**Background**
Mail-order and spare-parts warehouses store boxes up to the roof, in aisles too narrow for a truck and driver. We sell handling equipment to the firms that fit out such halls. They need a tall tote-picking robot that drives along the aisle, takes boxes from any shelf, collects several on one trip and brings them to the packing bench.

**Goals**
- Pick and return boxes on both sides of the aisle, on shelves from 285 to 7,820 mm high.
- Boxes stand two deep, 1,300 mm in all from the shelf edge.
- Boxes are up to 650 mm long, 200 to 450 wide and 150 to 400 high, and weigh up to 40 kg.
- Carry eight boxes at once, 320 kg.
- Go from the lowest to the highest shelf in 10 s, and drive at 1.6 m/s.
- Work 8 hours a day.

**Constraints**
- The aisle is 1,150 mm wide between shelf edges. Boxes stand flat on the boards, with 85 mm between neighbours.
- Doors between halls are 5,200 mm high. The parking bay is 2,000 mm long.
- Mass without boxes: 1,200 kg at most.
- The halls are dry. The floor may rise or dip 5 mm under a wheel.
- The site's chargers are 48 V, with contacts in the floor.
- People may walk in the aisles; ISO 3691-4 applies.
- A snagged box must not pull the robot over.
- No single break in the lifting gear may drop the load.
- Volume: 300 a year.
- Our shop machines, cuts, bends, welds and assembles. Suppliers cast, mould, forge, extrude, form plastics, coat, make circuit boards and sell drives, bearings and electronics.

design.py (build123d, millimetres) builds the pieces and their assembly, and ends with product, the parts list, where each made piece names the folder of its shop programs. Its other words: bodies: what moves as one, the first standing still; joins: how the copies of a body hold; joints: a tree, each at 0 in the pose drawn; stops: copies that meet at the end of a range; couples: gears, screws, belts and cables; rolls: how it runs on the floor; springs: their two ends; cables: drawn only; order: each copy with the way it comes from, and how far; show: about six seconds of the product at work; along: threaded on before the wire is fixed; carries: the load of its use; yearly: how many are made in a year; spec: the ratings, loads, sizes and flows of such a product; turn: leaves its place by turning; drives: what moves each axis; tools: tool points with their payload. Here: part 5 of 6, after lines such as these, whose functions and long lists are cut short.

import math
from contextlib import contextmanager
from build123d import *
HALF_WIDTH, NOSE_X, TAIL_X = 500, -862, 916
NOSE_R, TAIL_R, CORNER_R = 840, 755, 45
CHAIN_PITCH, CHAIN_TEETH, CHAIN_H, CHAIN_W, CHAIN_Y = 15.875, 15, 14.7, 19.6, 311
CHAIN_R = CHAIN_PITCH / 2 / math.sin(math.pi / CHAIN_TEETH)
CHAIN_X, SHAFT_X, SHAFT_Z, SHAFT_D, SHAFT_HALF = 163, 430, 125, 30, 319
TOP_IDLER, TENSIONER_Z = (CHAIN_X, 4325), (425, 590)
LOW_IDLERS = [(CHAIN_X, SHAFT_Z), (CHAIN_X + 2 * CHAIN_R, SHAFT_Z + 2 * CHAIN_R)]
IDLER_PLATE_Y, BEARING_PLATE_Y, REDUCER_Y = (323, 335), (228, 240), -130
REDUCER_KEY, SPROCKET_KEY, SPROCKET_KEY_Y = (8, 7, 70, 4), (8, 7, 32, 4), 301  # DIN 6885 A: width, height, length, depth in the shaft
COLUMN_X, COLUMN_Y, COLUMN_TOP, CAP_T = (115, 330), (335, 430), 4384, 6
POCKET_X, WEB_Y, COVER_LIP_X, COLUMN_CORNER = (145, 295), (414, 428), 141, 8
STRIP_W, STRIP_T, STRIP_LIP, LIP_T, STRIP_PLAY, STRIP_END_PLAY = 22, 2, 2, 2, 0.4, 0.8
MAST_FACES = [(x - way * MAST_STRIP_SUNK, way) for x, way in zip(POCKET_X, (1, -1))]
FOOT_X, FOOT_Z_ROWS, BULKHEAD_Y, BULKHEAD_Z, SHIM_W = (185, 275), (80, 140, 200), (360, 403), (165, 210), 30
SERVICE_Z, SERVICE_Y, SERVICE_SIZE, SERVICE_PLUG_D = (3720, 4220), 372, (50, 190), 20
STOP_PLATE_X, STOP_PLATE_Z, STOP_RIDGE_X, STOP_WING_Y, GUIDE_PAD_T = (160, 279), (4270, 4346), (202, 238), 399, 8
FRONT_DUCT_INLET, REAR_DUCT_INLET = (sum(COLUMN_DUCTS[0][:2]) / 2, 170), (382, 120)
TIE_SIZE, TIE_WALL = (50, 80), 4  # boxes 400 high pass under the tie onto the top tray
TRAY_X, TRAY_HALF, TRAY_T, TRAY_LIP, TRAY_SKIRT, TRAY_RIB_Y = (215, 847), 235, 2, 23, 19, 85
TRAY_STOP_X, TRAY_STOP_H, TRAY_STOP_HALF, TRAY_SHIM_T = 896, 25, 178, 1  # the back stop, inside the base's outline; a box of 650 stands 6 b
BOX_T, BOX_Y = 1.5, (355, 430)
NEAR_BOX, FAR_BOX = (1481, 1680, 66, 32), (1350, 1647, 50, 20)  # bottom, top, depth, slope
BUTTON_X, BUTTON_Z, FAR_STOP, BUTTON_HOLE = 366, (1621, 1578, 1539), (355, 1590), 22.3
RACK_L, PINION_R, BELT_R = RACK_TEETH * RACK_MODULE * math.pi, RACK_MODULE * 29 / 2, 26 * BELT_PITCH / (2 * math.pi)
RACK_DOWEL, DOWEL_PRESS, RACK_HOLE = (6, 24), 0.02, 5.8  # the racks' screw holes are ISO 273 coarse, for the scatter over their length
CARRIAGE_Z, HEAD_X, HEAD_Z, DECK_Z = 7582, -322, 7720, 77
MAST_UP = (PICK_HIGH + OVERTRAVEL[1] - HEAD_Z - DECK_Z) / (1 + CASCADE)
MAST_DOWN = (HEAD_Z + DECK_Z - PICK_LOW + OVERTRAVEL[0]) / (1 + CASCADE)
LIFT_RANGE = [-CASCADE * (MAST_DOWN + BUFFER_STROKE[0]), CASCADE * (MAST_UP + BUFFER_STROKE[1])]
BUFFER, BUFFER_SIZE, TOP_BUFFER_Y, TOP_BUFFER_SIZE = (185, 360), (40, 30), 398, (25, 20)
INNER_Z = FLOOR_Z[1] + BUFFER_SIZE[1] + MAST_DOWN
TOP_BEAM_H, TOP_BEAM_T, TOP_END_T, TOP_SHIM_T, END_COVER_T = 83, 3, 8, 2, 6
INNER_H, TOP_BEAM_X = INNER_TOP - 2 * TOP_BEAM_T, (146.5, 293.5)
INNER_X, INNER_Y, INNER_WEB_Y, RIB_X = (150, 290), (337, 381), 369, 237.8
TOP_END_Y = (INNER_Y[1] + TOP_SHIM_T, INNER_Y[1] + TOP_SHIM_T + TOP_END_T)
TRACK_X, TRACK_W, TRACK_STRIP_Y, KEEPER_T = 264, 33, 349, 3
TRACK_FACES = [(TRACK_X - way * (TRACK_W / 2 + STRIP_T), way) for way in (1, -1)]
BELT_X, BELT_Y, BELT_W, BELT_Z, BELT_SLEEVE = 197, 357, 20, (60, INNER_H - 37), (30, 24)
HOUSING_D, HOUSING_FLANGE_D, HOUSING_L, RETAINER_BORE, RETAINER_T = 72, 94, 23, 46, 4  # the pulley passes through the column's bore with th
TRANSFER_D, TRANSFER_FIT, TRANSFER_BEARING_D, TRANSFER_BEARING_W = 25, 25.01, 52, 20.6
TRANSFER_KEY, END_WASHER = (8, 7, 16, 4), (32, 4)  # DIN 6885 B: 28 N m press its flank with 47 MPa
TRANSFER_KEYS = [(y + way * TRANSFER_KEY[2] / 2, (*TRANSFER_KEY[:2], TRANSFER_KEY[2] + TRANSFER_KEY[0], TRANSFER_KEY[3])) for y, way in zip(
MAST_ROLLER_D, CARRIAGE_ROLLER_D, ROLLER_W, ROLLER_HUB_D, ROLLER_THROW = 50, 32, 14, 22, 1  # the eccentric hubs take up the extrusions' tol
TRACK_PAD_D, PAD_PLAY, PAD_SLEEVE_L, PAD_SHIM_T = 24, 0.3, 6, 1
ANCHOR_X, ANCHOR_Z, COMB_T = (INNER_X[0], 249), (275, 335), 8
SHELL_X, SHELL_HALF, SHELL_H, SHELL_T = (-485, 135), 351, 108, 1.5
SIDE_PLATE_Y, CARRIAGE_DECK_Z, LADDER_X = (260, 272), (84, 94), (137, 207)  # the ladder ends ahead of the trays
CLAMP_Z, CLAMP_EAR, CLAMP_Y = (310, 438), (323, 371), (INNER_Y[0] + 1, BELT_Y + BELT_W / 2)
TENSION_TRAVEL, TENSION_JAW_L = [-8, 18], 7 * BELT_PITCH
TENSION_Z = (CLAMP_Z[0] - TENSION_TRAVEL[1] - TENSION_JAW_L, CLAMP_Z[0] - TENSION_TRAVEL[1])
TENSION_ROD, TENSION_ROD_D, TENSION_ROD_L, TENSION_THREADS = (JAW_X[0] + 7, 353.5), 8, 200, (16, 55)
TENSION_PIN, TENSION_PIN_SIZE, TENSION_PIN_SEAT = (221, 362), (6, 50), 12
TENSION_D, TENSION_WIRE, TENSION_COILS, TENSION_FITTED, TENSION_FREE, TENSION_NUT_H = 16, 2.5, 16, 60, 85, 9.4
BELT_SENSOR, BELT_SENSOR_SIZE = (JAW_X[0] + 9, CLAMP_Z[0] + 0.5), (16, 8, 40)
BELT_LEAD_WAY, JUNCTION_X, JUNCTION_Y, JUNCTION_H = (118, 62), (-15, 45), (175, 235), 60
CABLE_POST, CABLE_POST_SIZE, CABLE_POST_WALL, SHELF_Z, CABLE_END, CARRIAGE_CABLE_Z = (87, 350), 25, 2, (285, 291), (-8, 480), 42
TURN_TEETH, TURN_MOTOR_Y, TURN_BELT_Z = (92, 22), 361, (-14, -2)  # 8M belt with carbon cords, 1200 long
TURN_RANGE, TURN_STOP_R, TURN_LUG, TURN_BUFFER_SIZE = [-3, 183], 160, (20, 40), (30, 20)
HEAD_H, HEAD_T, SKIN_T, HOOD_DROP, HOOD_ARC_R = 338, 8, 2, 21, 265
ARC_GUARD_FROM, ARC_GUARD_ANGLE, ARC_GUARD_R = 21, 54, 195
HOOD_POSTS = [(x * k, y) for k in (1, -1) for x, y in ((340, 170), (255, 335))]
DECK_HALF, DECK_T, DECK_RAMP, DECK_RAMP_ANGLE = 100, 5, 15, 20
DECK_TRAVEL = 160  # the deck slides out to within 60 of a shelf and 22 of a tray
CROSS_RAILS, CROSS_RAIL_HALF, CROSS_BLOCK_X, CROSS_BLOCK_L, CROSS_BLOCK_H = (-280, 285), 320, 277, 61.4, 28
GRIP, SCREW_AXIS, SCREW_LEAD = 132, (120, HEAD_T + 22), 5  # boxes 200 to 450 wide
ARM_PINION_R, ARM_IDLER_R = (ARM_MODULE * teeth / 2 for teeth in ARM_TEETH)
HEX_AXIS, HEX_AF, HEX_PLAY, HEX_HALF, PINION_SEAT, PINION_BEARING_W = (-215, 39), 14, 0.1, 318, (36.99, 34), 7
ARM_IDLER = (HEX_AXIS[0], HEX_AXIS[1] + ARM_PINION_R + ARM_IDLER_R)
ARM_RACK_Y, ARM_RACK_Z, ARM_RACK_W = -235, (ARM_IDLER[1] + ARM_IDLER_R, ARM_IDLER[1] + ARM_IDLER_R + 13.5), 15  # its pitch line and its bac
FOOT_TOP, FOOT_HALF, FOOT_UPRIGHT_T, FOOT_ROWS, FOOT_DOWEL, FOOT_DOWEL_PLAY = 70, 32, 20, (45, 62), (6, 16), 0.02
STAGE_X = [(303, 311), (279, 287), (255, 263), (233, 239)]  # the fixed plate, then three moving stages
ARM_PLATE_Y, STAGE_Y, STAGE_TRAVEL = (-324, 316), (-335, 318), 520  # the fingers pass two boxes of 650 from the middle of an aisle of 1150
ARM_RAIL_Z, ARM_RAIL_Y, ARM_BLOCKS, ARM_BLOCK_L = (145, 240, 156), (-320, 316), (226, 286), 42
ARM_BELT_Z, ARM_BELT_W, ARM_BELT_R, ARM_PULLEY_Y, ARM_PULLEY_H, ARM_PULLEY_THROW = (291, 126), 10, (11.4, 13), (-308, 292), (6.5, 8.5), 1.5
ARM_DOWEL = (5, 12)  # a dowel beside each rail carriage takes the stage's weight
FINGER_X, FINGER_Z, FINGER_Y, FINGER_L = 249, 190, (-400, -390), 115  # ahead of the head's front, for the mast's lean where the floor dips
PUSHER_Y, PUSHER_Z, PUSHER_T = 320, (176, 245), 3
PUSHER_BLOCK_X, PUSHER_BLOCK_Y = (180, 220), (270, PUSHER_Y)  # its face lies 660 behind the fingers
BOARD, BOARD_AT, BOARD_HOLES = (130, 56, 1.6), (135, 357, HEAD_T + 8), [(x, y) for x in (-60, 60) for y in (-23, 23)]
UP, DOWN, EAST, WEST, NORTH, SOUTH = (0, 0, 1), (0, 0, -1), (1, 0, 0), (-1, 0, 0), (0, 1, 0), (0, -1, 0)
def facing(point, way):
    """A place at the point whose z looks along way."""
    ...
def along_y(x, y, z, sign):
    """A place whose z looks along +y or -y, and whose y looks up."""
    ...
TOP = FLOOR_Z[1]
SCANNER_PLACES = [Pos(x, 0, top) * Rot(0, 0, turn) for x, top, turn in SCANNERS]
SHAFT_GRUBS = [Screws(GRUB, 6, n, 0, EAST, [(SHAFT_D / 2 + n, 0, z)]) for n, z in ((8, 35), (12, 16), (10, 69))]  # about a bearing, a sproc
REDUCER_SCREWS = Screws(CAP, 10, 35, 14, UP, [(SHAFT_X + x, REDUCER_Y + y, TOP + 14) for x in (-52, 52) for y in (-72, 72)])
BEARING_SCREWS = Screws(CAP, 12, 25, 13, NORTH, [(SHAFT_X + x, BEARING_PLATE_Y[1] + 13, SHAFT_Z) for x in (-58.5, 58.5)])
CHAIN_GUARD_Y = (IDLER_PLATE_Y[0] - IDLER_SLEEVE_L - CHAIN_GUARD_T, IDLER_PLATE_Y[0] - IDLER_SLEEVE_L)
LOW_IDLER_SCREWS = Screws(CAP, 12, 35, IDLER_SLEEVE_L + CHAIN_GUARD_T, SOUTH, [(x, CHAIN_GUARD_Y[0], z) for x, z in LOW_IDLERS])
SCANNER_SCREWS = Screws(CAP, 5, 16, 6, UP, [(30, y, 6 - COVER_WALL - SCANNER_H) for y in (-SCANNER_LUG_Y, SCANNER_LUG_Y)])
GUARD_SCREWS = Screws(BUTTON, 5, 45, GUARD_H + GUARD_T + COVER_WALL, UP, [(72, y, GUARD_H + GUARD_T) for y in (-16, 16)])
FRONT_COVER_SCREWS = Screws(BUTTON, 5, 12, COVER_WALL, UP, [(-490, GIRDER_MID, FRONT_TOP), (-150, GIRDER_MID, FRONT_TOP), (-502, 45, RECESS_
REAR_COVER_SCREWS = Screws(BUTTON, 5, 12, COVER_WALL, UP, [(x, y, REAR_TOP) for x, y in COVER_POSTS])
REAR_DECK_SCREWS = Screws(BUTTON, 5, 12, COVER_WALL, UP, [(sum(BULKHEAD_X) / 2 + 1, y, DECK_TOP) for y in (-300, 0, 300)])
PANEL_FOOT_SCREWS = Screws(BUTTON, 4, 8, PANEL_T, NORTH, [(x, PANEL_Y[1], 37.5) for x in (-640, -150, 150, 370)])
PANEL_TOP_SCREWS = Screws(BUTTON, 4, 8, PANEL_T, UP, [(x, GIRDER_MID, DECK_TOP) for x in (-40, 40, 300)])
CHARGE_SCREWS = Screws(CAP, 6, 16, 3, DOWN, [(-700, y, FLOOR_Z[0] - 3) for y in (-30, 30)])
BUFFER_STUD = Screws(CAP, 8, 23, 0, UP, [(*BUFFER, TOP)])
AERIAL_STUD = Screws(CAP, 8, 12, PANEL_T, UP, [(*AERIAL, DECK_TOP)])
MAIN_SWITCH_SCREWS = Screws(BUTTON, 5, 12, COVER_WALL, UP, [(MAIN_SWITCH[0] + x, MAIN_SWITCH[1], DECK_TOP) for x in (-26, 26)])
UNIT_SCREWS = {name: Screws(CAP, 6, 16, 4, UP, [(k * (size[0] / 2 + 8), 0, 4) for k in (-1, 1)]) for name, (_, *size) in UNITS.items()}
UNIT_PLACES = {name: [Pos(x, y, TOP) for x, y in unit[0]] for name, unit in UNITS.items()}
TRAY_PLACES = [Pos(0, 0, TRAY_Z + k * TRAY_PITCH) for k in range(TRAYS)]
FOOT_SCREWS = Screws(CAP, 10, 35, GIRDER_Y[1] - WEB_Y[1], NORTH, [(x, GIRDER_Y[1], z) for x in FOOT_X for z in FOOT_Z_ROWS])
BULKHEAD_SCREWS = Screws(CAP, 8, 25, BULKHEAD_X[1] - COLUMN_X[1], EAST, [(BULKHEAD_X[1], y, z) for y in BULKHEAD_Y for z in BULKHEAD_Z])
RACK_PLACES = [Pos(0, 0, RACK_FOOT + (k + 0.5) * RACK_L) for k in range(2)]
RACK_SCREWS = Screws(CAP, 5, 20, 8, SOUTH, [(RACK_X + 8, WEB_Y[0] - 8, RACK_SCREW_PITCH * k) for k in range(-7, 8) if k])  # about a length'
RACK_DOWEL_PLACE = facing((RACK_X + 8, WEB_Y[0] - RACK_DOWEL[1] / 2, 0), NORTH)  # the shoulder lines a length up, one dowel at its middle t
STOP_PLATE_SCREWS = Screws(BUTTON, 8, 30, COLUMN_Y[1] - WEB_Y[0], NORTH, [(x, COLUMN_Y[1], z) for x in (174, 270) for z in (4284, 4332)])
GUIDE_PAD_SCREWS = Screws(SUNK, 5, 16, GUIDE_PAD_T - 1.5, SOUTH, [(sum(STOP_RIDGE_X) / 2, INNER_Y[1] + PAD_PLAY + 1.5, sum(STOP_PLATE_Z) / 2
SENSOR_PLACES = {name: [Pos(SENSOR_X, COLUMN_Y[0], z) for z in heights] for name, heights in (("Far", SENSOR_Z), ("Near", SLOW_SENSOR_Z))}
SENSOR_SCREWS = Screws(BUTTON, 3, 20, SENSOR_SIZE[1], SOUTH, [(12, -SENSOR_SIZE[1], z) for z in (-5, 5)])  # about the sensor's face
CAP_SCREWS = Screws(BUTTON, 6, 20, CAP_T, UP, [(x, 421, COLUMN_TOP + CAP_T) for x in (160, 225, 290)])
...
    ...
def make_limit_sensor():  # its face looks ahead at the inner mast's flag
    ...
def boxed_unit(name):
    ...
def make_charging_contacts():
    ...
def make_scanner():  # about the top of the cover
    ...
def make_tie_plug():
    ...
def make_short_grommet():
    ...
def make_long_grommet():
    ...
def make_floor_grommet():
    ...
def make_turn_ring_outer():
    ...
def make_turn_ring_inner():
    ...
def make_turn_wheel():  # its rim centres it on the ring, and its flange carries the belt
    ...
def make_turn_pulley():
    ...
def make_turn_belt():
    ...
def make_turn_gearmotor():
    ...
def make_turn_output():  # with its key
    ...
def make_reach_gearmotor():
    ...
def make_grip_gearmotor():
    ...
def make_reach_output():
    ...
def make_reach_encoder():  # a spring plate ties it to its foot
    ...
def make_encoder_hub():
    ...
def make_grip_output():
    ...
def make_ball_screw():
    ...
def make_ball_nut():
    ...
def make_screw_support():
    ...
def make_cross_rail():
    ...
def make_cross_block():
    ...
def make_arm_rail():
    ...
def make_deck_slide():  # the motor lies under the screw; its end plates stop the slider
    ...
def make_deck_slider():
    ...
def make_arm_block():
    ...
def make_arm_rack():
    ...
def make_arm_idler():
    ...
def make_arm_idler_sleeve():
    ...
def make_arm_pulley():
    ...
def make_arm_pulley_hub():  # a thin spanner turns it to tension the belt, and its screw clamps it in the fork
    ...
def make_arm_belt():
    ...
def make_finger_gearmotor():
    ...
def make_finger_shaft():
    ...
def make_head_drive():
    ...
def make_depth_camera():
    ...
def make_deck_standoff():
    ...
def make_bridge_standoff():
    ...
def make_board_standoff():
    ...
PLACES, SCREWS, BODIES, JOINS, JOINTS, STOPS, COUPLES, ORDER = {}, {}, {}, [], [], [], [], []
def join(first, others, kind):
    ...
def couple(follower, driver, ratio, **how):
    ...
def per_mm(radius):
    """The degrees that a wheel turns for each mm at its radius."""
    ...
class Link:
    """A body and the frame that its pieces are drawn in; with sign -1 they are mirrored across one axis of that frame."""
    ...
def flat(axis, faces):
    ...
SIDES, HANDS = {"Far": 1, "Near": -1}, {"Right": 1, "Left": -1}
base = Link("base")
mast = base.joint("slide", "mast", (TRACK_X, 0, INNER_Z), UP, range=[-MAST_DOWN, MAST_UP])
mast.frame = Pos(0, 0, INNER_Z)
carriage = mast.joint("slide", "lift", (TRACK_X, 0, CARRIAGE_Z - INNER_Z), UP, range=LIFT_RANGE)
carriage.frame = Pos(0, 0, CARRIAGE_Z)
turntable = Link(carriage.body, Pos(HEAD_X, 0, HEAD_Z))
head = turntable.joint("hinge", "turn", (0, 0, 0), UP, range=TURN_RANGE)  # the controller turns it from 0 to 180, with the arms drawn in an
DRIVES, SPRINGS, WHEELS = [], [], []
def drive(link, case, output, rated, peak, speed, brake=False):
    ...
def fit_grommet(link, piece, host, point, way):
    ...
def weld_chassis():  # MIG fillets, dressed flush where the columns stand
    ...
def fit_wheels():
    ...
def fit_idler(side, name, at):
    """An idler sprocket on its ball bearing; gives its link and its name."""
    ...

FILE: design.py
def fit_lift_drive():
    shaft = base.joint("hinge", "lift shaft", (SHAFT_X, 0, SHAFT_Z), NORTH)
    key_at = lambda y: [Pos(SHAFT_X, y, SHAFT_Z + SHAFT_D / 2 - SPROCKET_KEY[3])]
    with base.group("lift drive"):
        shaft.put("Cross shaft", places=[Pos(SHAFT_X, 0, SHAFT_Z)])
        shaft.put("Reducer key", UP, 20, key_at(REDUCER_Y))
        output = along_y(SHAFT_X, REDUCER_Y, SHAFT_Z, 1)
        unit = base.add("Lift gearmotor") + shaft.add("Lift output", [output])
        base.step(unit, SOUTH, 300)
        shaft.screw(SHAFT_GRUBS[2].at(output))
        for sign in SIDES.values():
            insert, sprocket_ = along_y(SHAFT_X, sign * BEARING_PLATE_Y[1], SHAFT_Z, sign), along_y(SHAFT_X, sign * CHAIN_Y, SHAFT_Z, -sign)
            base.side(sign).step(base.side(sign).add("Flange bearing", even=("x", SHAFT_X)) + shaft.add("Bearing insert", [insert]), NORTH, 100)
            shaft.put("Sprocket key", UP, 20, key_at(sign * SPROCKET_KEY_Y))
            shaft.put("Drive sprocket", (0, sign, 0), 60, [sprocket_])
            shaft.screw(SHAFT_GRUBS[0].at(insert))
            shaft.screw(SHAFT_GRUBS[1].at(sprocket_))
    base.screw(REDUCER_SCREWS)
    base.screw(BEARING_SCREWS.pair())
    drive(mast, *unit, 6200, 12400, 590, True)  # 12.7 N m x 20 x 0.93 at the sprockets' radius; the payload asks 4700 N at rest, 5600 N when speeding up
    couple(shaft, mast, -per_mm(CHAIN_R), between=["Drive sprocket-1", "Chain anchor-1"], belt="Lift chain-1")
    for k, (name, sign) in enumerate(SIDES.items(), 1):
        for at, what in zip(LOW_IDLERS, ("foot", "return")):
            idler, copy = fit_idler(base.side(sign), f"{name.lower()} {what} idler", at)
            couple(idler, shaft, None, between=[copy, f"Drive sprocket-{k}"], belt=f"Lift chain-{k}", crossed=what == "return")
        base.side(sign).put("Chain guard", SOUTH, 40, even=flat("y", CHAIN_GUARD_Y))
        base.side(sign).screw(LOW_IDLER_SCREWS)
    return shaft


def fit_electrics():
    base.put("Charging contacts", DOWN, 40)
    base.screw(CHARGE_SCREWS)
    for name, places in UNIT_PLACES.items():
        base.put(name, places=places)
        base.screw(UNIT_SCREWS[name].at(*places))
    base.put("Scanner", places=SCANNER_PLACES)
    base.screw(SCANNER_SCREWS.at(*SCANNER_PLACES))
    base.screw(BUFFER_STUD.pair(), "Buffer")


def fit_strips(side, piece, faces, length):
    """Running strips slide in dry behind their lips, and are shut in at both ends."""
    side.put(piece, UP, length + 10, [Pos(x + way * STRIP_T / 2, 0, 0) for x, way in faces])


def stand_columns():
    for name, sign in SIDES.items():
        side = base.side(sign)
        with side.group(f"{name.lower()} column"):
            column_ = base.put(f"{name} column")
            fit_strips(side, "Mast strip", MAST_FACES, COLUMN_TOP - TOP)
            for place in RACK_PLACES:  # a rack gauge sets the pitch across the joint; then each length's dowel hole is drilled and reamed through column and rack together
                rack = side.put("Mast rack", SOUTH, 100, [place], ("z", 0))
                side.screw(RACK_SCREWS.at(place))
                pin = side.put("Rack dowel", SOUTH, 40, [place * RACK_DOWEL_PLACE])
                for host in (column_, rack):
                    join(host, [pin], "press")
            join(column_, [side.put("Column cover", NORTH, 20, even=flat("y", (WEB_Y[1], COLUMN_Y[1])))], "glue")
            side.put("Limit sensor", SOUTH, 30, SENSOR_PLACES[name], ("z", 0))
            side.screw(SENSOR_SCREWS.at(*SENSOR_PLACES[name]))
        for piece, rows in (("Column shim", FOOT_Z_ROWS), ("Bulkhead shim", BULKHEAD_Z)):
            for z in rows:
                side.put(piece, UP, 200, [Pos(0, 0, z)], ("z", 0))
        side.screw(FOOT_SCREWS)
        side.screw(BULKHEAD_SCREWS)
    top = COLUMN_TOP - TIE_SIZE[1] / 2
    base.put("Top tie", EAST)
    base.screw(TIE_SCREWS.pair())
    for side in map(base.side, SIDES.values()):
        join("Top tie-1", [side.put("Tie plug", NORTH, 30, [along_y(COLUMN_X[1] + TIE_SIZE[0] / 2, WEB_Y[1], top, 1)])], "press")


def seats(screws):
    return [place * Pos(0, 0, -screws.grip) for place in screws.places]


def fit_pads(side, way, screws):
    """Acetal pads, each on a steel sleeve that takes its screw's preload."""
    places = [place * Pos(0, 0, -PAD_SLEEVE_L) for place in screws.places]
    pads = side.put("Track pad", way, 60, places)
    side.put("Track pad sleeve", way, 60, places)
    side.screw(screws, travel=60)
    return pads


def fit_rollers(side, piece, places):
    treads = []
    for place in places:
        roller = side.joint("hinge", f"{piece.lower()} {len(PLACES.get(piece, [])) + 1}", place.position, NORTH)
        treads += roller.add(piece, [place])
        side.step([treads[-1], *side.add(f"{piece} hub", [place])], NORTH, 40)
    side.screw(ROLLER_SCREW.at(*places))
    return treads


def build_carriage():
    sides = [carriage.side(sign) for sign in SIDES.values()]
    deck = carriage.put("Carriage deck")
    for side in sides:
        plate = side.put("Carriage side", DOWN, even=flat("y", SIDE_PLATE_Y))
        join(plate, [deck, side.put("Roller arm", NORTH, even=("x", TRACK_X))], "weld")
    post_, shelf = carriage.put("Cable post"), carriage.put("Cable shelf")
    join(post_, [deck, shelf], "weld")
    fit_grommet(carriage, "Short", shelf, (*CABLE_POST, SHELF_Z[1]), UP)
    fit_grommet(carriage, "Short", deck, (*CABLE_POST, CARRIAGE_DECK_Z[0]), DOWN)
    fit_grommet(carriage, "Short", "Carriage side-1", (CABLE_POST[0], SIDE_PLATE_Y[0], CARRIAGE_CABLE_Z), SOUTH)
    for k, side in enumerate(sides, 1):
        fit_grommet(side, "Short", f"Carriage side-{k}", (BELT_LEAD_WAY[0], SIDE_PLATE_Y[0], BELT_LEAD_WAY[1]), SOUTH)
    carriage.put("Junction box", DOWN)
    carriage.screw(JUNCTION_SCREWS)
    carriage.put("Ladder", DOWN)
    carriage.screw(LADDER_SCREWS.pair())
    with carriage.group("carriage shell", DOWN):
        pan, apron, back = (carriage.put(piece) for piece in ("Belly pan", "Apron", "Shell back"))
        join(pan, [apron, back], "weld")
        for side in sides:
            wall = side.put("Notch wall", even=("z", SHELL_H / 2))
            join(wall, [pan, apron], "weld")
            join(side.put("Leg back", even=("z", SHELL_H / 2)), [pan, wall], "weld")
    carriage.screw(BELLY_SCREWS.pair())
    for side in sides:
        fit_rollers(side, "Carriage roller", CARRIAGE_ROLLER_PLACES)
        side.put("Pad shim", NORTH, 60, seats(CARRIAGE_PAD_SCREWS))
        fit_pads(side, NORTH, CARRIAGE_PAD_SCREWS)
    carriage.screw(TURN_BUFFER_STUDS, "Turn buffer")


def build_transfer_unit(side, shaft):
    """Housing, bearing, shaft, pinion and pulley; gives the last two."""
    seat, axis = lambda y: [along_y(BELT_X, y, BELT_Z[0], 1)], Pos(BELT_X, 0, BELT_Z[0])
    housing, floor = side.put("Transfer housing", places=seat(INNER_WEB_Y)), seat(INNER_WEB_Y + HOUSING_L - TRANSFER_BEARING_W)
    outer, inner = side.add("Transfer bearing outer", floor) + shaft.add("Transfer bearing inner", floor)
    side.step([outer, inner], NORTH, 30)
    join(housing, [outer], "press")
    join(shaft.put("Transfer shaft", NORTH, 100, [axis]), [inner], "press")
    side.put("Bearing retainer", NORTH, 40, seat(INNER_WEB_Y))
    for (y, _), way in zip(TRANSFER_KEYS, (SOUTH, NORTH)):
        shaft.put("Transfer key", way, 30, [axis * Pos(0, y, TRANSFER_D / 2 - TRANSFER_KEY[3])])
    wheels = shaft.put("Mast pinion", NORTH, 40, seat(INNER_WEB_Y)), shaft.put("Lift pulley", SOUTH, 60, seat(BELT_Y))
    for end, way in zip(END_PLACES, (SOUTH, NORTH)):
        shaft.put("End washer", way, 20, [axis * end])
        shaft.screw(END_SCREW.at(axis * end))
    return wheels


def build_inner_column(name, k, side):
    shaft = side.joint("hinge", f"{name.lower()} transfer shaft", (BELT_X, BELT_Y, BELT_Z[0]), NORTH)
    idler = side.joint("hinge", f"{name.lower()} belt idler", (BELT_X, BELT_Y, BELT_Z[1]), NORTH)
    column_ = mast.put(f"{name} inner column")
    side.put("Strip keeper", DOWN, 30, even=("x", TRACK_X))
    side.screw(KEEPER_SCREWS)
    fit_strips(side, "Track strip", TRACK_FACES, INNER_H)
    with side.group(f"{name.lower()} transfer unit", NORTH, 80):
        pinion, pulley = build_transfer_unit(side, shaft)
    side.screw(HOUSING_SCREWS.at(along_y(BELT_X, INNER_WEB_Y, BELT_Z[0], 1)))
    top = [along_y(BELT_X, BELT_Y, BELT_Z[1], -1)]
    wheel, sleeve = idler.add("Belt idler", top) + side.add("Belt idler sleeve", top)
    side.step([wheel, sleeve], UP, 100)
    side.screw(BELT_IDLER_SCREW)
    belt = side.put("Lift belt", "threaded", places=[Pos(0, BELT_Y, 0)], even=("y", 0))  # each end is fed round its pulley by turning that
    fit_rollers(side, "Mast roller", MAST_ROLLER_PLACES)  # set to the measured pocket of their fixed column, the front ones first for the pinion's mesh
    side.put("Mast shoe", NORTH, 60, SHOE_PLACES, ("z", 0))
    side.put("Mast shoe sleeve", NORTH, 60, seats(SHOE_SCREWS.at(*SHOE_PLACES)))
    side.screw(SHOE_SCREWS.at(*SHOE_PLACES))
    with side.group(f"{name.lower()} buffer lug", NORTH, 60):
        side.put("Buffer lug", even=flat("x", STOP_RIDGE_X))
        top_buffer, = side.screw(TOP_BUFFER_STUD, "Top buffer")
    side.screw(LUG_SCREWS)
    low_stop = fit_pads(side, SOUTH, TRACK_STOP_SCREWS.at(TRACK_STOP_PLACES[0]))
    side.put("Chain anchor", SOUTH, 60, even=flat("z", ANCHOR_Z))
    side.screw(ANCHOR_SCREWS)
    couple(shaft, mast, -per_mm(PINION_R), between=[pinion, f"Mast rack-{2 * k}"], unit=True)
    couple(idler, shaft, None, between=[wheel, pulley], belt=belt)
    side.put("Sensor flag", SOUTH, 30, FLAG_PLACES[name], ("z", 0))
    side.screw(FLAG_SCREWS.at(*FLAG_PLACES[name]))
    side.put("Column bumper", WEST, 30, seats(BUMPER_SCREW))
    side.screw(BUMPER_SCREW)
    if k == 1:
        couple(carriage, shaft, -1 / per_mm(BELT_R), between=["Belt clamp-1", pulley], belt=belt)
        mast.stop(-MAST_DOWN, column_, "Buffer-2")
        mast.stop(MAST_UP, top_buffer, "Stop plate-1")
        carriage.stop(LIFT_RANGE[0], "Carriage roller-1", low_stop)


def join_belt(name, side):
    """Both ends of the belt are laid in their jaws outside the channel; when those are in place, a box spanner draws the spring to its length."""
    slider = side.joint("slide", f"{name.lower()} belt tension", (*TENSION_ROD, sum(TENSION_Z) / 2), UP, range=TENSION_TRAVEL, holds_by="load")
    clamp, jaw = ("Belt clamp", "Belt jaw") if side.sign > 0 else ("Near belt clamp", "Near belt jaw")
    foot, way_in = TENSION_Z[0] - TENSION_FITTED, [side.mirrored(move) for move in ((0, -50, 0), (-200, 0, 0))]
    on_rod = lambda z, way: [facing((*TENSION_ROD, z), way)]
    carriage.put(clamp, way_in)
    with carriage.group(f"{name.lower()} belt tensioner", way_in):
        jaw = carriage.put(jaw)
        join(jaw, [side.put("Tension pin", DOWN, 30, [facing((*TENSION_PIN, CLAMP_Z[0] + TENSION_PIN_SEAT), DOWN)])], "press")
        side.put("Belt sensor", SOUTH, 30, even=("x", BELT_SENSOR[0]))
        side.screw(BELT_SENSOR_SCREWS)
        side.screw(TENSION_STUD, "Tension rod")
        sliding = slider.put("Tension jaw", DOWN, TENSION_ROD_L, even=flat("z", TENSION_Z))
        slider.put("Tension plate", EAST, 30, even=flat("z", TENSION_Z))
        slider.screw(TENSION_PLATE_SCREWS)
        spring, sleeve = (side.put(piece, DOWN, TENSION_ROD_L, on_rod(foot, UP)) for piece in ("Tension spring", "Tension sleeve"))
        side.put("Tension nut", DOWN, 60, on_rod(foot, DOWN))
    side.screw(CLAMP_SCREWS)
    SPRINGS.append({"copy": spring, "from": [side.body, side.point((*TENSION_ROD, foot))], "to": [slider.body, side.point((*TENSION_ROD, TENSION_Z[0]))]})
    for end, stop in zip(TENSION_TRAVEL, (sleeve, jaw)):
        slider.stop(end, sliding, stop)

def fit_inner_mast(lift_shaft):
    with mast.group("inner mast", UP, COLUMN_TOP - INNER_Z + 100):
        with carriage.group("carriage"):
            build_carriage()
        for k, (name, sign) in enumerate(SIDES.items(), 1):
            with mast.side(sign).group(f"{name.lower()} inner column", DOWN, 650):
                build_inner_column(name, k, mast.side(sign))
        high_stops = [fit_pads(mast.side(sign), SOUTH, TRACK_STOP_SCREWS.at(TRACK_STOP_PLACES[1])) for sign in SIDES.values()]
        carriage.stop(LIFT_RANGE[1], "Carriage roller-2", high_stops[0])
        with mast.group("top beam"):
            join(mast.put("Top beam"), [mast.side(sign).put("Top beam end", NORTH, 50, even=flat("y", TOP_END_Y)) for sign in SIDES.values()], "weld")
        for side in map(mast.side, SIDES.values()):
            side.put("Top beam shim", DOWN, 160, even=("y", INNER_Y[1] + TOP_SHIM_T / 2))
            side.screw(TOP_BEAM_SCREWS)
            side.put("Beam end cover", NORTH, 30, even=("y", TOP_END_Y[1] + END_COVER_T / 2))
            side.screw(END_COVER_SCREWS)
        for name, sign in SIDES.items():
            join_belt(name, carriage.side(sign))
    for k, (name, sign) in enumerate(SIDES.items(), 1):
        side = base.side(sign)
        with side.group(f"{name.lower()} stop plate", UP, 130):
            for piece in ("Stop plate", "Guide pad"):
                side.put(piece, SOUTH, 30, even=flat("z", STOP_PLATE_Z))
            side.screw(GUIDE_PAD_SCREWS)
        side.screw(STOP_PLATE_SCREWS)
        side.put("Column cap", NORTH, 150, even=("z", COLUMN_TOP + CAP_T / 2))
        side.screw(CAP_SCREWS)
        side.put("Top bracket", WEST, 100, even=("z", TOP_IDLER[1]))
        side.screw(TOP_BRACKET_SCREWS)
        idler, copy = fit_idler(side, f"{name.lower()} top idler", TOP_IDLER)
        side.screw(TOP_IDLER_SCREW)
        chain = side.put("Lift chain", "wound", places=[Pos(0, CHAIN_Y, 0)], even=("y", 0))
        couple(idler, lift_shaft, None, between=[copy, f"Drive sprocket-{k}"], belt=chain)
        mast.side(sign).put("Chain comb", [(15, 0, 0), (0, -50, 0)], even=flat("z", ANCHOR_Z))
        mast.side(sign).screw(COMB_SCREWS)


def fit_belt_grip(link, k, way):
    link.put("Grip seat", way, 60, [GRIP_PLACES[k]])
    jaw = link.put("Grip jaw", way, 60, [GRIP_PLACES[k]])
    link.screw(GRIP_SCREWS[k].at(GRIP_PLACES[k]))
    return jaw


def fit_arm_belt(link, k):
    for place, way in zip(ARM_PULLEY_PLACES[k], (SOUTH, NORTH)):
        pulley = link.joint("hinge", f"arm pulley {len(PLACES.get('Arm pulley', [])) + 1}", place.position, UP)
        link.step(pulley.add("Arm pulley", [place]) + link.add("Arm pulley hub", [place]), way, 60)
    link.screw(ARM_PULLEY_SCREW.at(*ARM_PULLEY_PLACES[k]))
    return link.put("Arm belt", "wound", places=[Pos(sum(STAGE_X[k]) / 2, 0, ARM_BELT_Z[k - 1])])


def build_finger(stage, hand):
    finger = stage.joint("hinge", f"{hand} finger", (FINGER_X, FINGER_Y[0], FINGER_Z), NORTH, range=[0, 90])
    stage.put("Finger fork", EAST, 40, even=("x", FINGER_X))
    stage.screw(FORK_SCREWS)
    finger.put("Finger", UP, 40, even=flat("y", FINGER_Y))
    unit = stage.add("Finger gearmotor", even=("x", FINGER_X)) + finger.add("Finger shaft", even=("x", FINGER_X))
    stage.step(unit, NORTH, 60)
    stage.screw(MOTOR_GRUB)
    finger.screw(FINGER_GRUB)
    stage.put("Pusher", NORTH, 60, even=flat("z", PUSHER_Z))
    stage.screw(PUSHER_SCREWS)
    stage.put("Pusher block", SOUTH, 60, even=flat("x", PUSHER_BLOCK_X))
    stage.screw(PUSHER_BLOCK_SCREWS)
    drive(finger, *unit, 0.4, 1.0, 300)


def build_stage(links, k, hand):
    """Plate k of an arm, with the stages that it carries; gives its rail carriages and its belt."""
    link, even, blocks, belt = links[k], flat("x", STAGE_X[k]), None, None
    plate = link.put(("First stage", "Second stage", "Third stage")[k - 1], even=even) if k else link.side(1).put(f"{hand.title()} arm plate")
    if k > 0:
        join(plate, link.put("Arm dowel", EAST, 30, ARM_DOWELS[k - 1]), "press")
        blocks = link.put("Arm block", EAST, 30, ARM_BLOCK_PLACES[k - 1])
        link.screw(ARM_BLOCK_SCREWS[k - 1].at(*ARM_BLOCK_PLACES[k - 1]))
    if k == 3:
        build_finger(link, hand)
        return blocks, belt
    if k > 0:
        belt = fit_arm_belt(link, k)
    link.put("Arm rail", WEST, 30, [ARM_RAIL_PLACES[k]], ("y", 0))
    link.screw(ARM_RAIL_SCREWS.at(ARM_RAIL_PLACES[k]))
    with link.group(links[k + 1].body, SOUTH, 700):
        runners, next_belt = build_stage(links, k + 1, hand)
    for at, runner, stop in zip((0, STAGE_TRAVEL), runners[::-1], link.screw(STAGE_STOPS[k])):
        links[k + 1].stop(at, runner, stop)
    if k < 2:
        couple(links[k + 2], links[k + 1], 1, between=[fit_belt_grip(links[n], n, DOWN if k else UP) for n in (k + 2, k)], belt=next_belt)
    if k == 1:
        link.put("Arm rack", DOWN, 40, even=("x", STAGE_X[1][0] - ARM_RACK_W / 2))
        link.screw(ARM_RACK_SCREWS)
    return blocks, belt


def fit_arm(hand, side, grip_screw, hexagon_shaft):
    arm = side.joint("slide", f"{hand} arm", (STAGE_X[0][0], 0, HEAD_T), WEST, range=[0, GRIP])
    links = [arm]
    for k, word in enumerate(("reach", "second stage", "third stage")):
        links.append(links[k].joint("slide", f"{hand} {word}", (STAGE_X[k][0], 0, ARM_RAIL_Z[k]), SOUTH, range=[0, STAGE_TRAVEL]))
    pinion = arm.joint("hinge", f"{hand} pinion", (STAGE_X[0][0], *HEX_AXIS), EAST)
    idler = arm.joint("hinge", f"{hand} idler", (STAGE_X[0][0], *ARM_IDLER), EAST)
    blocks = arm.put("Cross block", EAST, 100, [rail * Pos(CROSS_BLOCK_X, 0, 0) for rail in CROSS_RAIL_PLACES])
    for at, stop in zip((0, GRIP), side.screw(GRIP_STOPS)):
        arm.stop(at, blocks[0], stop)
    feet = arm.put("Arm foot", UP, 50, ARM_FOOT_PLACES, ("y", 0))
    arm.screw(CROSS_BLOCK_SCREWS.at(*[rail * Pos(CROSS_BLOCK_X, 0, 0) for rail in CROSS_RAIL_PLACES]))
    on_axis = lambda axis, x=0: [facing((x, *axis), EAST)]
    screw_, nut = grip_screw.side(side.sign, 0).add(f"{hand.title()} ball screw", on_axis(SCREW_AXIS)) + arm.add(f"{hand.title()} ball nut", even=("y", SCREW_AXIS[0]))
    side.step([screw_, nut], EAST, 400)
    with arm.group(arm.body):
        build_stage(links, 0, hand)
        seat = on_axis(HEX_AXIS, STAGE_X[0][1] - PINION_BEARING_W)
        outer, inner = arm.add("Pinion bearing outer", seat) + pinion.add("Pinion bearing inner", seat)
        arm.step([outer, inner], EAST, 30)
        gear = pinion.put("Arm pinion", [(-21, 0, 0), (0, 0, -80)], places=on_axis(HEX_AXIS))
        join(f"{hand.title()} arm plate-1", [outer], "press")
        join(gear, [inner], "press")
        arm.put("Idler spacer", WEST, 60, on_axis(ARM_IDLER))
        between, sleeve = idler.add("Arm idler", on_axis(ARM_IDLER)) + arm.add("Arm idler sleeve", on_axis(ARM_IDLER))
        arm.step([between, sleeve], WEST, 60)
        arm.screw(ARM_IDLER_SCREW)
    for foot, rail in zip(feet, CROSS_RAILS):
        join(foot, [arm.put("Foot dowel", EAST, 30, [facing((STAGE_X[0][1], rail, FOOT_DOWEL_Z), WEST)])], "press")
    arm.screw(ARM_FOOT_SCREWS.at(*ARM_FOOT_PLACES))
    arm.screw(NUT_SCREWS)
    side.put("Screw support", EAST, 40, even=("y", SCREW_AXIS[0]))
    side.screw(SUPPORT_SCREWS)
    rack, turns, step_down = f"Arm rack-{len(PLACES['Arm rack'])}", per_mm(ARM_IDLER_R), -ARM_IDLER_R / ARM_PINION_R
    if side.sign > 0:
        couple(grip_screw, arm, 360 / SCREW_LEAD, between=[screw_, nut], unit=True)
        couple(idler, links[1], turns, between=[between, rack])
        couple(pinion, idler, step_down, between=[gear, between])
        couple(hexagon_shaft, pinion, 1, between=["Hexagon shaft-1", gear])
    else:
        couple(arm, grip_screw, SCREW_LEAD / 360, between=[nut, screw_], unit=True)
        couple(pinion, hexagon_shaft, 1, between=[gear, "Hexagon shaft-1"])
        couple(idler, pinion, 1 / step_down, between=[between, gear])
        couple(links[1], idler, 1 / turns, between=[rack, between])
    return links


def fit_deck(deck, slide_unit):
    for k, place in enumerate(BRIDGE_PLACES, 1):
        rails = [place * rail for rail in DECK_RAIL_PLACES]
        with head.group(f"deck bridge {k}", UP, 400):
            head.put("Deck bridge", places=[place])
            head.put("Arm block", UP, 30, rails)
            head.screw(ARM_BLOCK_SCREWS[0].at(*rails))
        head.screw(BRIDGE_SCREWS.at(place))
    with deck.group("deck", SOUTH, 700):
        deck.put("Tote deck")
        deck.put("Deck rail", DOWN, 30, DECK_RAIL_PLACES)
        deck.screw(DECK_RAIL_SCREWS.at(*DECK_RAIL_PLACES))
    deck.screw(SLIDER_SCREWS)
    for hand in HANDS:
        head.put(f"{hand} runner", [(0, 0, 3), (0, -700, 0)])
    head.screw(RUNNER_SCREWS.pair(0))
    for end in (0, DECK_TRAVEL):
        deck.stop(end, *slide_unit[::-1])
    drive(deck, *slide_unit, 150, 300, 300)


def fit_head():
    pulley = head.joint("hinge", "turn pulley", (0, TURN_MOTOR_Y, 0), UP)
    grip_screw = head.joint("hinge", "grip screw", (0, *SCREW_AXIS), EAST)
    hexagon_shaft = head.joint("hinge", "hexagon shaft", (0, *HEX_AXIS), EAST)
    deck = head.joint("slide", "deck", (0, 0, DECK_Z - DECK_T), SOUTH, range=[0, DECK_TRAVEL])
    hands = {hand.lower(): head.side(sign, 0) for hand, sign in HANDS.items()}
    head.step(turntable.add("Turn ring outer") + head.add("Turn ring inner"))
    wheel = turntable.put("Turn wheel")
    turntable.screw(RING_SCREWS)
    head.put("Turn hub")
    belt = head.put("Turn belt", "wound")  # it is laid round the wheel first, and the head's pulley comes down into it
    motor_axis = Pos(0, TURN_MOTOR_Y, 0)
    with head.group("head"):
        head.put("Head plate")
        lug = head.put("Turn lug", DOWN, 40)
        head.screw(TURN_LUG_SCREW)
        turn_unit = head.add("Turn gearmotor") + pulley.add("Turn output", [motor_axis])
        head.step(turn_unit)
        head.screw(TURN_MOTOR_SCREWS)
        small = pulley.put("Turn pulley", DOWN, 40, [motor_axis])
        head.put("Cross rail", places=CROSS_RAIL_PLACES)
        head.screw(CROSS_RAIL_SCREWS.at(*CROSS_RAIL_PLACES))
        grip_unit = head.add("Grip gearmotor") + grip_screw.add("Grip output")
        reach_unit = head.add("Reach gearmotor") + hexagon_shaft.add("Reach output", [facing((0, *HEX_AXIS), EAST)])
        encoder = head.add("Reach encoder") + hexagon_shaft.add("Encoder hub", [facing((0, *HEX_AXIS), EAST)])
        for unit, screws in ((grip_unit, GRIP_MOTOR_SCREWS), (reach_unit, REACH_MOTOR_SCREWS), (encoder, ENCODER_SCREWS)):
            head.step(unit)
            head.screw(screws)
        arms = [fit_arm(hand, side, grip_screw, hexagon_shaft) for hand, side in hands.items()]
        grip_screw.screw(GRIP_GRUBS)
        hexagon_shaft.put("Hexagon shaft", EAST, 700, [facing((0, *HEX_AXIS), EAST)])
        hexagon_shaft.screw(HEX_GRUB)
        for piece, screws in (("Head drive", HEAD_DRIVE_SCREWS), ("Depth camera", CAMERA_SCREWS)):
            head.put(piece, UP, 400)
            head.screw(screws)
        head.screw(BOARD_STUDS, "Board standoff")
        head.put("Finger board", UP, 400, [Pos(*BOARD_AT)])
        head.screw(BOARD_SCREWS.at(Pos(*BOARD_AT)))
        head.screw(BRIDGE_STUDS.at(*BRIDGE_PLACES), "Bridge standoff")
        head.screw(RUNNER_STUDS.pair(0), "Deck standoff")
        slide_unit = head.add("Deck slide") + deck.add("Deck slider")
        head.step(slide_unit, UP, 400)
        head.screw(SLIDE_SCREWS)
    head.screw(HUB_SCREWS)
    pulley.put("Pulley flange", NORTH, 80, [motor_axis])
    pulley.screw(TURN_END_SCREW.at(motor_axis))
    couple(pulley, head, None, between=[small, wheel], belt=belt)
    for end, stop in zip(TURN_RANGE, ("Turn buffer-1", "Turn buffer-2")):
        head.stop(end, lug, stop)
    with head.group("hood floor", NORTH, 400):
        floor = head.put("Hood floor")
        join(floor, head.put("Hood post", UP, 30, [Pos(x, y, 0) for x, y in HOOD_POSTS]), "weld")
        join(floor, [side.put("Arc guard", UP, 30, [Rot(0, 0, ARC_GUARD_FROM)], ("z", SKIN_T / 2 - HOOD_DROP)) for side in hands.values()], "weld")
    head.screw(HOOD_POST_SCREWS)
    fit_deck(deck, slide_unit)
    head.put("Nose", SOUTH, 50)
    head.screw(NOSE_SCREWS)
    with head.group("hood", UP, 400):
        top, hood = head.put("Hood top"), head.put("Hood", DOWN, 50)
        join(top, [hood, head.put("Bay wall", DOWN, 400)], "weld")
        for hand in HANDS:
            join(head.put(f"{hand} side cover", DOWN, 400), [top, hood], "weld")
    head.screw(SIDE_COVER_SCREWS.pair(0))
    head.screw(HOOD_SCREWS)
    drive(head, *turn_unit, 60, 120, 180, True)  # a loaded turn asks 40 N m; the peak pulls 1030 N, half of what the belt bears
    drive(arms[0][0], *grip_unit, 300, 900, 125)
    # The limiter lets go at 220 N on the fingers (197 after losses), before a snagged box can tilt the mast; at a friction of 0.4 a full box asks 172 N to leave a tray
    drive(arms[0][1], *reach_unit, 650, 660, 375)
    return arms


def fit_trays():
    for k, place in enumerate(TRAY_PLACES, 1):
        tray = Link(base.body, place)
        with tray.group(f"tray {k}", EAST, 200):
            beam, floor, skirt = tray.put("Tray beam"), tray.put("Tray floor", UP, 50), tray.put("Tray skirt", EAST, 50)
            join(floor, [beam, skirt], "weld")
            for side in map(tray.side, SIDES.values()):
                join(side.put("Tray side", UP, 100, even=("y", TRAY_HALF - TRAY_T / 2)), [floor, beam, skirt], "weld")
                join(beam, [side.put("Tray end", NORTH, 30, even=flat("y", TRAY_END_Y))], "weld")
            for rib in tray.put("Tray rib", DOWN, 80, [Pos(0, sign * TRAY_RIB_Y, 0) for sign in SIDES.values()]):
                join(rib, [floor, beam], "weld")
        for side in map(tray.side, SIDES.values()):
            side.put("Tray shim", EAST, 60, even=("y", COLUMN_Y[0] - TRAY_SHIM_T / 2))
        tray.screw(TRAY_SCREWS.pair())


def fit_mast_fittings():
    buttons = {"Near": zip(("Near stop button", "Start button", "Reset button"), [(BUTTON_X, z) for z in BUTTON_Z]), "Far": [("Far stop button", FAR_STOP)]}
    for (name, sign), box, screws in zip(SIDES.items(), (FAR_BOX, NEAR_BOX), (FAR_BOX_SCREWS, NEAR_BOX_SCREWS)):
        side = base.side(sign)
        fit_grommet(side, "Short", f"{name} column-1", (COLUMN_X[1], REAR_DUCT_INLET[0], box[0] + 30), EAST)
        with side.group(f"{name.lower()} box", EAST, 100):
            wrap = side.put(f"{name} box wrap", even=flat("y", BOX_Y))
            join(wrap, [side.put(f"{name} box face", NORTH, 20, even=("y", BOX_Y[1] - BOX_T / 2)), side.put(f"{name} box back", SOUTH, 20, even=("y", BOX_Y[0] + BOX_T / 2))], "weld")
            for piece, (x, z) in buttons[name]:
                side.put(piece, NORTH, 40, [along_y(x, BOX_Y[1], z, 1)])
                side.put("Button nut", [(0, -33, 0), (-80, 0, 0)], places=[along_y(x, BOX_Y[1], z, 1)])
        side.screw(screws)
        for plate, z in zip(side.put("Service plate", WEST, 50, SERVICE_PLACES, ("z", 0)), SERVICE_Z):
            join(plate, [side.put("Service plug", WEST, 30, [facing((COLUMN_X[0] - 2, SERVICE_Y, z), WEST)])], "snap")
        side.screw(SERVICE_SCREWS.at(*SERVICE_PLACES))
    base.put("Cable connector", WEST, 50)
    base.screw(CONNECTOR_SCREWS)
    for piece, way in (("Conduit gland", DOWN), ("Gland nut", UP)):
        carriage.put(piece, way, 50, [facing((*CABLE_END, SHELF_Z[0]), DOWN)])


def close_base():
    front = base.put("Front cover", [(0, 0, 52), (-800, 0, 0)])
    base.screw(FRONT_COVER_SCREWS.pair())
    rear = base.put("Rear cover", [(0, 0, 15), (600, 0, 0)])
    base.screw(REAR_COVER_SCREWS)
    with base.group("rear deck"):
        base.put("Rear deck")
        base.put("Main switch", DOWN, 60)
        base.screw(MAIN_SWITCH_SCREWS)
    base.screw(REAR_DECK_SCREWS)
    for piece in ("Guard block", "Scanner guard"):
        base.put(piece, UP, 50, SCANNER_PLACES)
    base.screw(GUARD_SCREWS.at(*SCANNER_PLACES))
    join(front, [base.put("Front safety edge", WEST, 50, [Pos(NOSE_X + NOSE_R, 0, 0) * Rot(0, 0, 180)])], "glue")
    join(rear, [base.put("Rear safety edge", EAST, 50, [Pos(TAIL_X - TAIL_R, 0, 0)])], "glue")
    for name, sign in SIDES.items():
        for end, cover, out in (("front", front, -1), ("rear", rear, 1)):
            join(cover, [base.put(f"{name} {end} light", (out * 0.6, sign * 0.8, 0), 50)], "glue")
            base.put(f"{name} {end} panel", (0, sign, 0), 100)
    base.screw(PANEL_FOOT_SCREWS.pair())
    base.screw(PANEL_TOP_SCREWS.pair())
    base.screw(AERIAL_STUD, "Aerial")


weld_chassis()
fit_wheels()
LIFT_SHAFT = fit_lift_drive()
fit_electrics()
stand_columns()
fit_inner_mast(LIFT_SHAFT)
ARMS = fit_head()
fit_mast_fittings()
close_base()
fit_trays()


def copies(name, piece):
    return [place * piece for place in PLACES[name]]


if __name__ == "__main__":
    assembly = Compound(children=[
        *copies("Floor plate", make_floor_plate()),  # Floor plate
        *copies("Cross tube", make_cross_tube()),  # Cross tube
        *copies("Front bulkhead", make_front_bulkhead()),  # Front bulkhead
        *copies("Rear bulkhead", make_rear_bulkhead()),  # Rear bulkhead
        *copies("Well wall", make_well_wall()),  # Well wall
        *copies("Girder", make_girder()),  # Girder
        *copies("Wheel arch", make_wheel_arch()),  # Wheel arch
        *copies("Idler plate", make_idler_plate()),  # Idler plate
        *copies("Bearing plate", make_bearing_plate()),  # Bearing plate
        *copies("Castor ring", make_castor_ring()),  # Castor ring
        *copies("Castor cap", make_castor_cap()),  # Castor cap
        *copies("Cover post", make_cover_post()),  # Cover post
        *copies("Front scanner post", make_front_scanner_post()),  # Front scanner post
        *copies("Rear scanner post", make_rear_scanner_post()),  # Rear scanner post
        *copies("Long grommet", make_long_grommet()),  # Long grommet
        *copies("Short grommet", make_short_grommet()),  # Short grommet
        *copies("Floor grommet", make_floor_grommet()),  # Floor grommet
        *copies("Castor wheel", make_castor_wheel()),  # Castor wheel
        *copies("Castor plate", make_castor_plate()),  # Castor plate
        *copies("Castor fork", make_castor_fork()),  # Castor fork
        *copies("Wheel spring", make_wheel_spring()),  # Wheel spring
        *copies("Swing arm", make_swing_arm()),  # Swing arm
        *copies("Pivot bush", make_pivot_bush()),  # Pivot bush
        *copies("Shoulder screw", make_shoulder_screw()),  # Shoulder screw

        *copies("Wheel drive", make_wheel_drive()),  # Wheel drive
        *copies("Wheel hub", make_wheel_hub()),  # Wheel hub
        *copies("Wheel rim", make_wheel_rim()),  # Wheel rim
        *copies("Tyre", make_tyre()),  # Tyre
        *copies("Cross shaft", make_cross_shaft()),  # Cross shaft
        *copies("Reducer key", make_reducer_key()),  # Reducer key
        *copies("Lift gearmotor", make_lift_gearmotor()),  # Lift gearmotor
        *copies("Lift output", make_lift_output()),  # Lift output
        *copies("Flange bearing", make_flange_bearing()),  # Flange bearing
        *copies("Bearing insert", make_bearing_insert()),  # Bearing insert
        *copies("Sprocket key", make_sprocket_key()),  # Sprocket key
        *copies("Drive sprocket", make_drive_sprocket()),  # Drive sprocket
        *copies("Idler sprocket", make_idler_sprocket()),  # Idler sprocket
        *copies("Idler sleeve", make_idler_sleeve()),  # Idler sleeve
        *copies("Chain guard", make_chain_guard()),  # Chain guard
        *copies("Charging contacts", make_charging_contacts()),  # Charging contacts
        *copies("Battery module", boxed_unit("Battery module")),  # Battery module
        *copies("Lift servo drive", boxed_unit("Lift servo drive")),  # Lift servo drive
        *copies("Wheel servo drive", boxed_unit("Wheel servo drive")),  # Wheel servo drive
        *copies("Navigation computer", boxed_unit("Navigation computer")),  # Navigation computer
        *copies("Power unit", boxed_unit("Power unit")),  # Power unit
        *copies("Braking resistor", boxed_unit("Braking resistor")),  # Braking resistor
        *copies("Floor camera", boxed_unit("Floor camera")),  # Floor camera
        *copies("Scanner", make_scanner()),  # Scanner
        *copies("Buffer", buffer(BUFFER_SIZE, BUFFER_STUD)),  # Buffer
        *copies("Far column", make_far_column()),  # Far column
        *copies("Mast strip", make_mast_strip()),  # Mast strip
        *copies("Mast rack", make_mast_rack()),  # Mast rack
        *copies("Rack dowel", dowel(*RACK_DOWEL)),  # Rack dowel
        *copies("Column cover", make_column_cover()),  # Column cover
        *copies("Limit sensor", make_limit_sensor()),  # Limit sensor
        *copies("Column shim", make_column_shim()),  # Column shim
        *copies("Bulkhead shim", make_bulkhead_shim()),  # Bulkhead shim
        *copies("Near column", make_near_column()),  # Near column
        *copies("Top tie", make_top_tie()),  # Top tie
        *copies("Tie plug", make_tie_plug()),  # Tie plug
        *copies("Carriage deck", make_carriage_deck()),  # Carriage deck
        *copies("Carriage side", make_carriage_side()),  # Carriage side
        *copies("Roller arm", make_roller_arm()),  # Roller arm
        *copies("Cable post", make_cable_post()),  # Cable post
        *copies("Cable shelf", make_cable_shelf()),  # Cable shelf
        *copies("Ladder", make_ladder()),  # Ladder
        *copies("Junction box", make_junction_box()),  # Junction box
        *copies("Belly pan", make_belly_pan()),  # Belly pan
        *copies("Apron", make_apron()),  # Apron
        *copies("Shell back", make_shell_back()),  # Shell back
        *copies("Notch wall", make_notch_wall()),  # Notch wall
        *copies("Leg back", make_leg_back()),  # Leg back
        *copies("Carriage roller", roller_tread(CARRIAGE_ROLLER_D)),  # Carriage roller
        *copies("Carriage roller hub", roller_hub()),  # Carriage roller hub
        *copies("Pad shim", make_pad_shim()),  # Pad shim
        *copies("Track pad", make_track_pad()),  # Track pad
        *copies("Track pad sleeve", make_track_pad_sleeve()),  # Track pad sleeve
        *copies("Turn buffer", buffer(TURN_BUFFER_SIZE, TURN_BUFFER_STUDS)),  # Turn buffer
        *copies("Far inner column", make_far_inner_column()),  # Far inner column
        *copies("Track strip", make_track_strip()),  # Track strip
        *copies("Strip keeper", make_strip_keeper()),  # Strip keeper
        *copies("Transfer housing", make_transfer_housing()),  # Transfer housing
        *copies("Transfer bearing outer", make_transfer_bearing_outer()),  # Transfer bearing outer
        *copies("Transfer bearing inner", make_transfer_bearing_inner()),  # Transfer bearing inner
        *copies("Transfer shaft", make_transfer_shaft()),  # Transfer shaft
        *copies("Bearing retainer", make_bearing_retainer()),  # Bearing retainer
        *copies("Transfer key", make_transfer_key()),  # Transfer key
        *copies("Mast pinion", make_mast_pinion()),  # Mast pinion
        *copies("Lift pulley", make_lift_pulley()),  # Lift pulley
        *copies("End washer", make_end_washer()),  # End washer
        *copies("Belt idler", make_belt_idler()),  # Belt idler
        *copies("Belt idler sleeve", make_belt_idler_sleeve()),  # Belt idler sleeve
        *copies("Lift belt", make_lift_belt()),  # Lift belt
        *copies("Mast roller", roller_tread(MAST_ROLLER_D)),  # Mast roller
        *copies("Mast roller hub", roller_hub()),  # Mast roller hub
        *copies("Mast shoe", make_mast_shoe()),  # Mast shoe
        *copies("Mast shoe sleeve", make_mast_shoe_sleeve()),  # Mast shoe sleeve
        *copies("Buffer lug", make_buffer_lug()),  # Buffer lug
        *copies("Top buffer", buffer(TOP_BUFFER_SIZE, TOP_BUFFER_STUD)),  # Top buffer
        *copies("Chain anchor", make_chain_anchor()),  # Chain anchor
        *copies("Sensor flag", make_sensor_flag()),  # Sensor flag
        *copies("Column bumper", make_column_bumper()),  # Column bumper
        *copies("Near inner column", make_near_inner_column()),  # Near inner column
        *copies("Top beam", make_top_beam()),  # Top beam
        *copies("Top beam end", make_top_beam_end()),  # Top beam end
        *copies("Top beam shim", make_top_beam_shim()),  # Top beam shim
        *copies("Beam end cover", make_beam_end_cover()),  # Beam end cover
        *copies("Belt clamp", make_belt_clamp()),  # Belt clamp
        *copies("Belt jaw", make_belt_jaw()),  # Belt jaw
        *copies("Near belt clamp", make_near_belt_clamp()),  # Near belt clamp
        *copies("Near belt jaw", make_near_belt_jaw()),  # Near belt jaw
        *copies("Tension pin", dowel(*TENSION_PIN_SIZE)),  # Tension pin
        *copies("Belt sensor", make_belt_sensor()),  # Belt sensor
        *copies("Tension rod", make_tension_rod()),  # Tension rod
        *copies("Tension jaw", make_tension_jaw()),  # Tension jaw
        *copies("Tension plate", make_tension_plate()),  # Tension plate
        *copies("Tension spring", make_tension_spring()),  # Tension spring
        *copies("Tension sleeve", make_tension_sleeve()),  # Tension sleeve
        *copies("Tension nut", make_tension_nut()),  # Tension nut
        *copies("Stop plate", make_stop_plate()),  # Stop plate
        *copies("Guide pad", make_guide_pad()),  # Guide pad
        *copies("Column cap", make_column_cap()),  # Column cap
        *copies("Top bracket", make_top_bracket()),  # Top bracket
        *copies("Lift chain", make_lift_chain()),  # Lift chain
        *copies("Chain comb", make_chain_comb()),  # Chain comb
        *copies("Turn ring outer", make_turn_ring_outer()),  # Turn ring outer
        *copies("Turn ring inner", make_turn_ring_inner()),  # Turn ring inner
        *copies("Turn wheel", make_turn_wheel()),  # Turn wheel
        *copies("Turn hub", make_turn_hub()),  # Turn hub
        *copies("Turn belt", make_turn_belt()),  # Turn belt
        *copies("Head plate", make_head_plate()),  # Head plate
        *copies("Turn lug", make_turn_lug()),  # Turn lug
        *copies("Turn gearmotor", make_turn_gearmotor()),  # Turn gearmotor
        *copies("Turn output", make_turn_output()),  # Turn output
        *copies("Turn pulley", make_turn_pulley()),  # Turn pulley
        *copies("Cross rail", make_cross_rail()),  # Cross rail
        *copies("Grip gearmotor", make_grip_gearmotor()),  # Grip gearmotor
        *copies("Grip output", make_grip_output()),  # Grip output
        *copies("Reach gearmotor", make_reach_gearmotor()),  # Reach gearmotor
        *copies("Reach output", make_reach_output()),  # Reach output
        *copies("Reach encoder", make_reach_encoder()),  # Reach encoder
        *copies("Encoder hub", make_encoder_hub()),  # Encoder hub
        *copies("Cross block", make_cross_block()),  # Cross block
        *copies("Arm foot", make_arm_foot()),  # Arm foot
        *copies("Foot dowel", dowel(*FOOT_DOWEL)),  # Foot dowel
        *copies("Right ball screw", make_ball_screw()),  # Right ball screw
        *copies("Right ball nut", make_ball_nut()),  # Right ball nut
        *copies("Right arm plate", make_right_arm_plate()),  # Right arm plate
        *copies("Arm rail", make_arm_rail()),  # Arm rail
        *copies("First stage", make_first_stage()),  # First stage
        *copies("Arm dowel", dowel(*ARM_DOWEL)),  # Arm dowel
        *copies("Arm block", make_arm_block()),  # Arm block
        *copies("Arm pulley", make_arm_pulley()),  # Arm pulley
        *copies("Arm pulley hub", make_arm_pulley_hub()),  # Arm pulley hub
        *copies("Arm belt", make_arm_belt()),  # Arm belt
        *copies("Second stage", make_second_stage()),  # Second stage
        *copies("Third stage", make_third_stage()),  # Third stage
        *copies("Finger fork", make_finger_fork()),  # Finger fork
        *copies("Finger", make_finger()),  # Finger
        *copies("Finger gearmotor", make_finger_gearmotor()),  # Finger gearmotor
        *copies("Finger shaft", make_finger_shaft()),  # Finger shaft
        *copies("Pusher", make_pusher()),  # Pusher
        *copies("Pusher block", make_pusher_block()),  # Pusher block
        *copies("Grip seat", make_grip_seat()),  # Grip seat
        *copies("Grip jaw", make_grip_jaw()),  # Grip jaw
        *copies("Arm rack", make_arm_rack()),  # Arm rack
        *copies("Pinion bearing outer", make_pinion_bearing_outer()),  # Pinion bearing outer
        *copies("Pinion bearing inner", make_pinion_bearing_inner()),  # Pinion bearing inner
        *copies("Arm pinion", make_arm_pinion()),  # Arm pinion
        *copies("Idler spacer", make_idler_spacer()),  # Idler spacer
        *copies("Arm idler", make_arm_idler()),  # Arm idler
        *copies("Arm idler sleeve", make_arm_idler_sleeve()),  # Arm idler sleeve
        *copies("Screw support", make_screw_support()),  # Screw support
        *copies("Left ball screw", make_ball_screw()),  # Left ball screw
        *copies("Left ball nut", make_ball_nut()),  # Left ball nut
        *copies("Left arm plate", make_left_arm_plate()),  # Left arm plate
        *copies("Hexagon shaft", make_hexagon_shaft()),  # Hexagon shaft
        *copies("Head drive", make_head_drive()),  # Head drive
        *copies("Depth camera", make_depth_camera()),  # Depth camera
        *copies("Board standoff", make_board_standoff()),  # Board standoff
        *copies("Finger board", make_finger_board()),  # Finger board
        *copies("Bridge standoff", make_bridge_standoff()),  # Bridge standoff
        *copies("Deck standoff", make_deck_standoff()),  # Deck standoff
        *copies("Deck slide", make_deck_slide()),  # Deck slide
        *copies("Deck slider", make_deck_slider()),  # Deck slider
        *copies("Pulley flange", make_pulley_flange()),  # Pulley flange
        *copies("Hood floor", make_hood_floor()),  # Hood floor
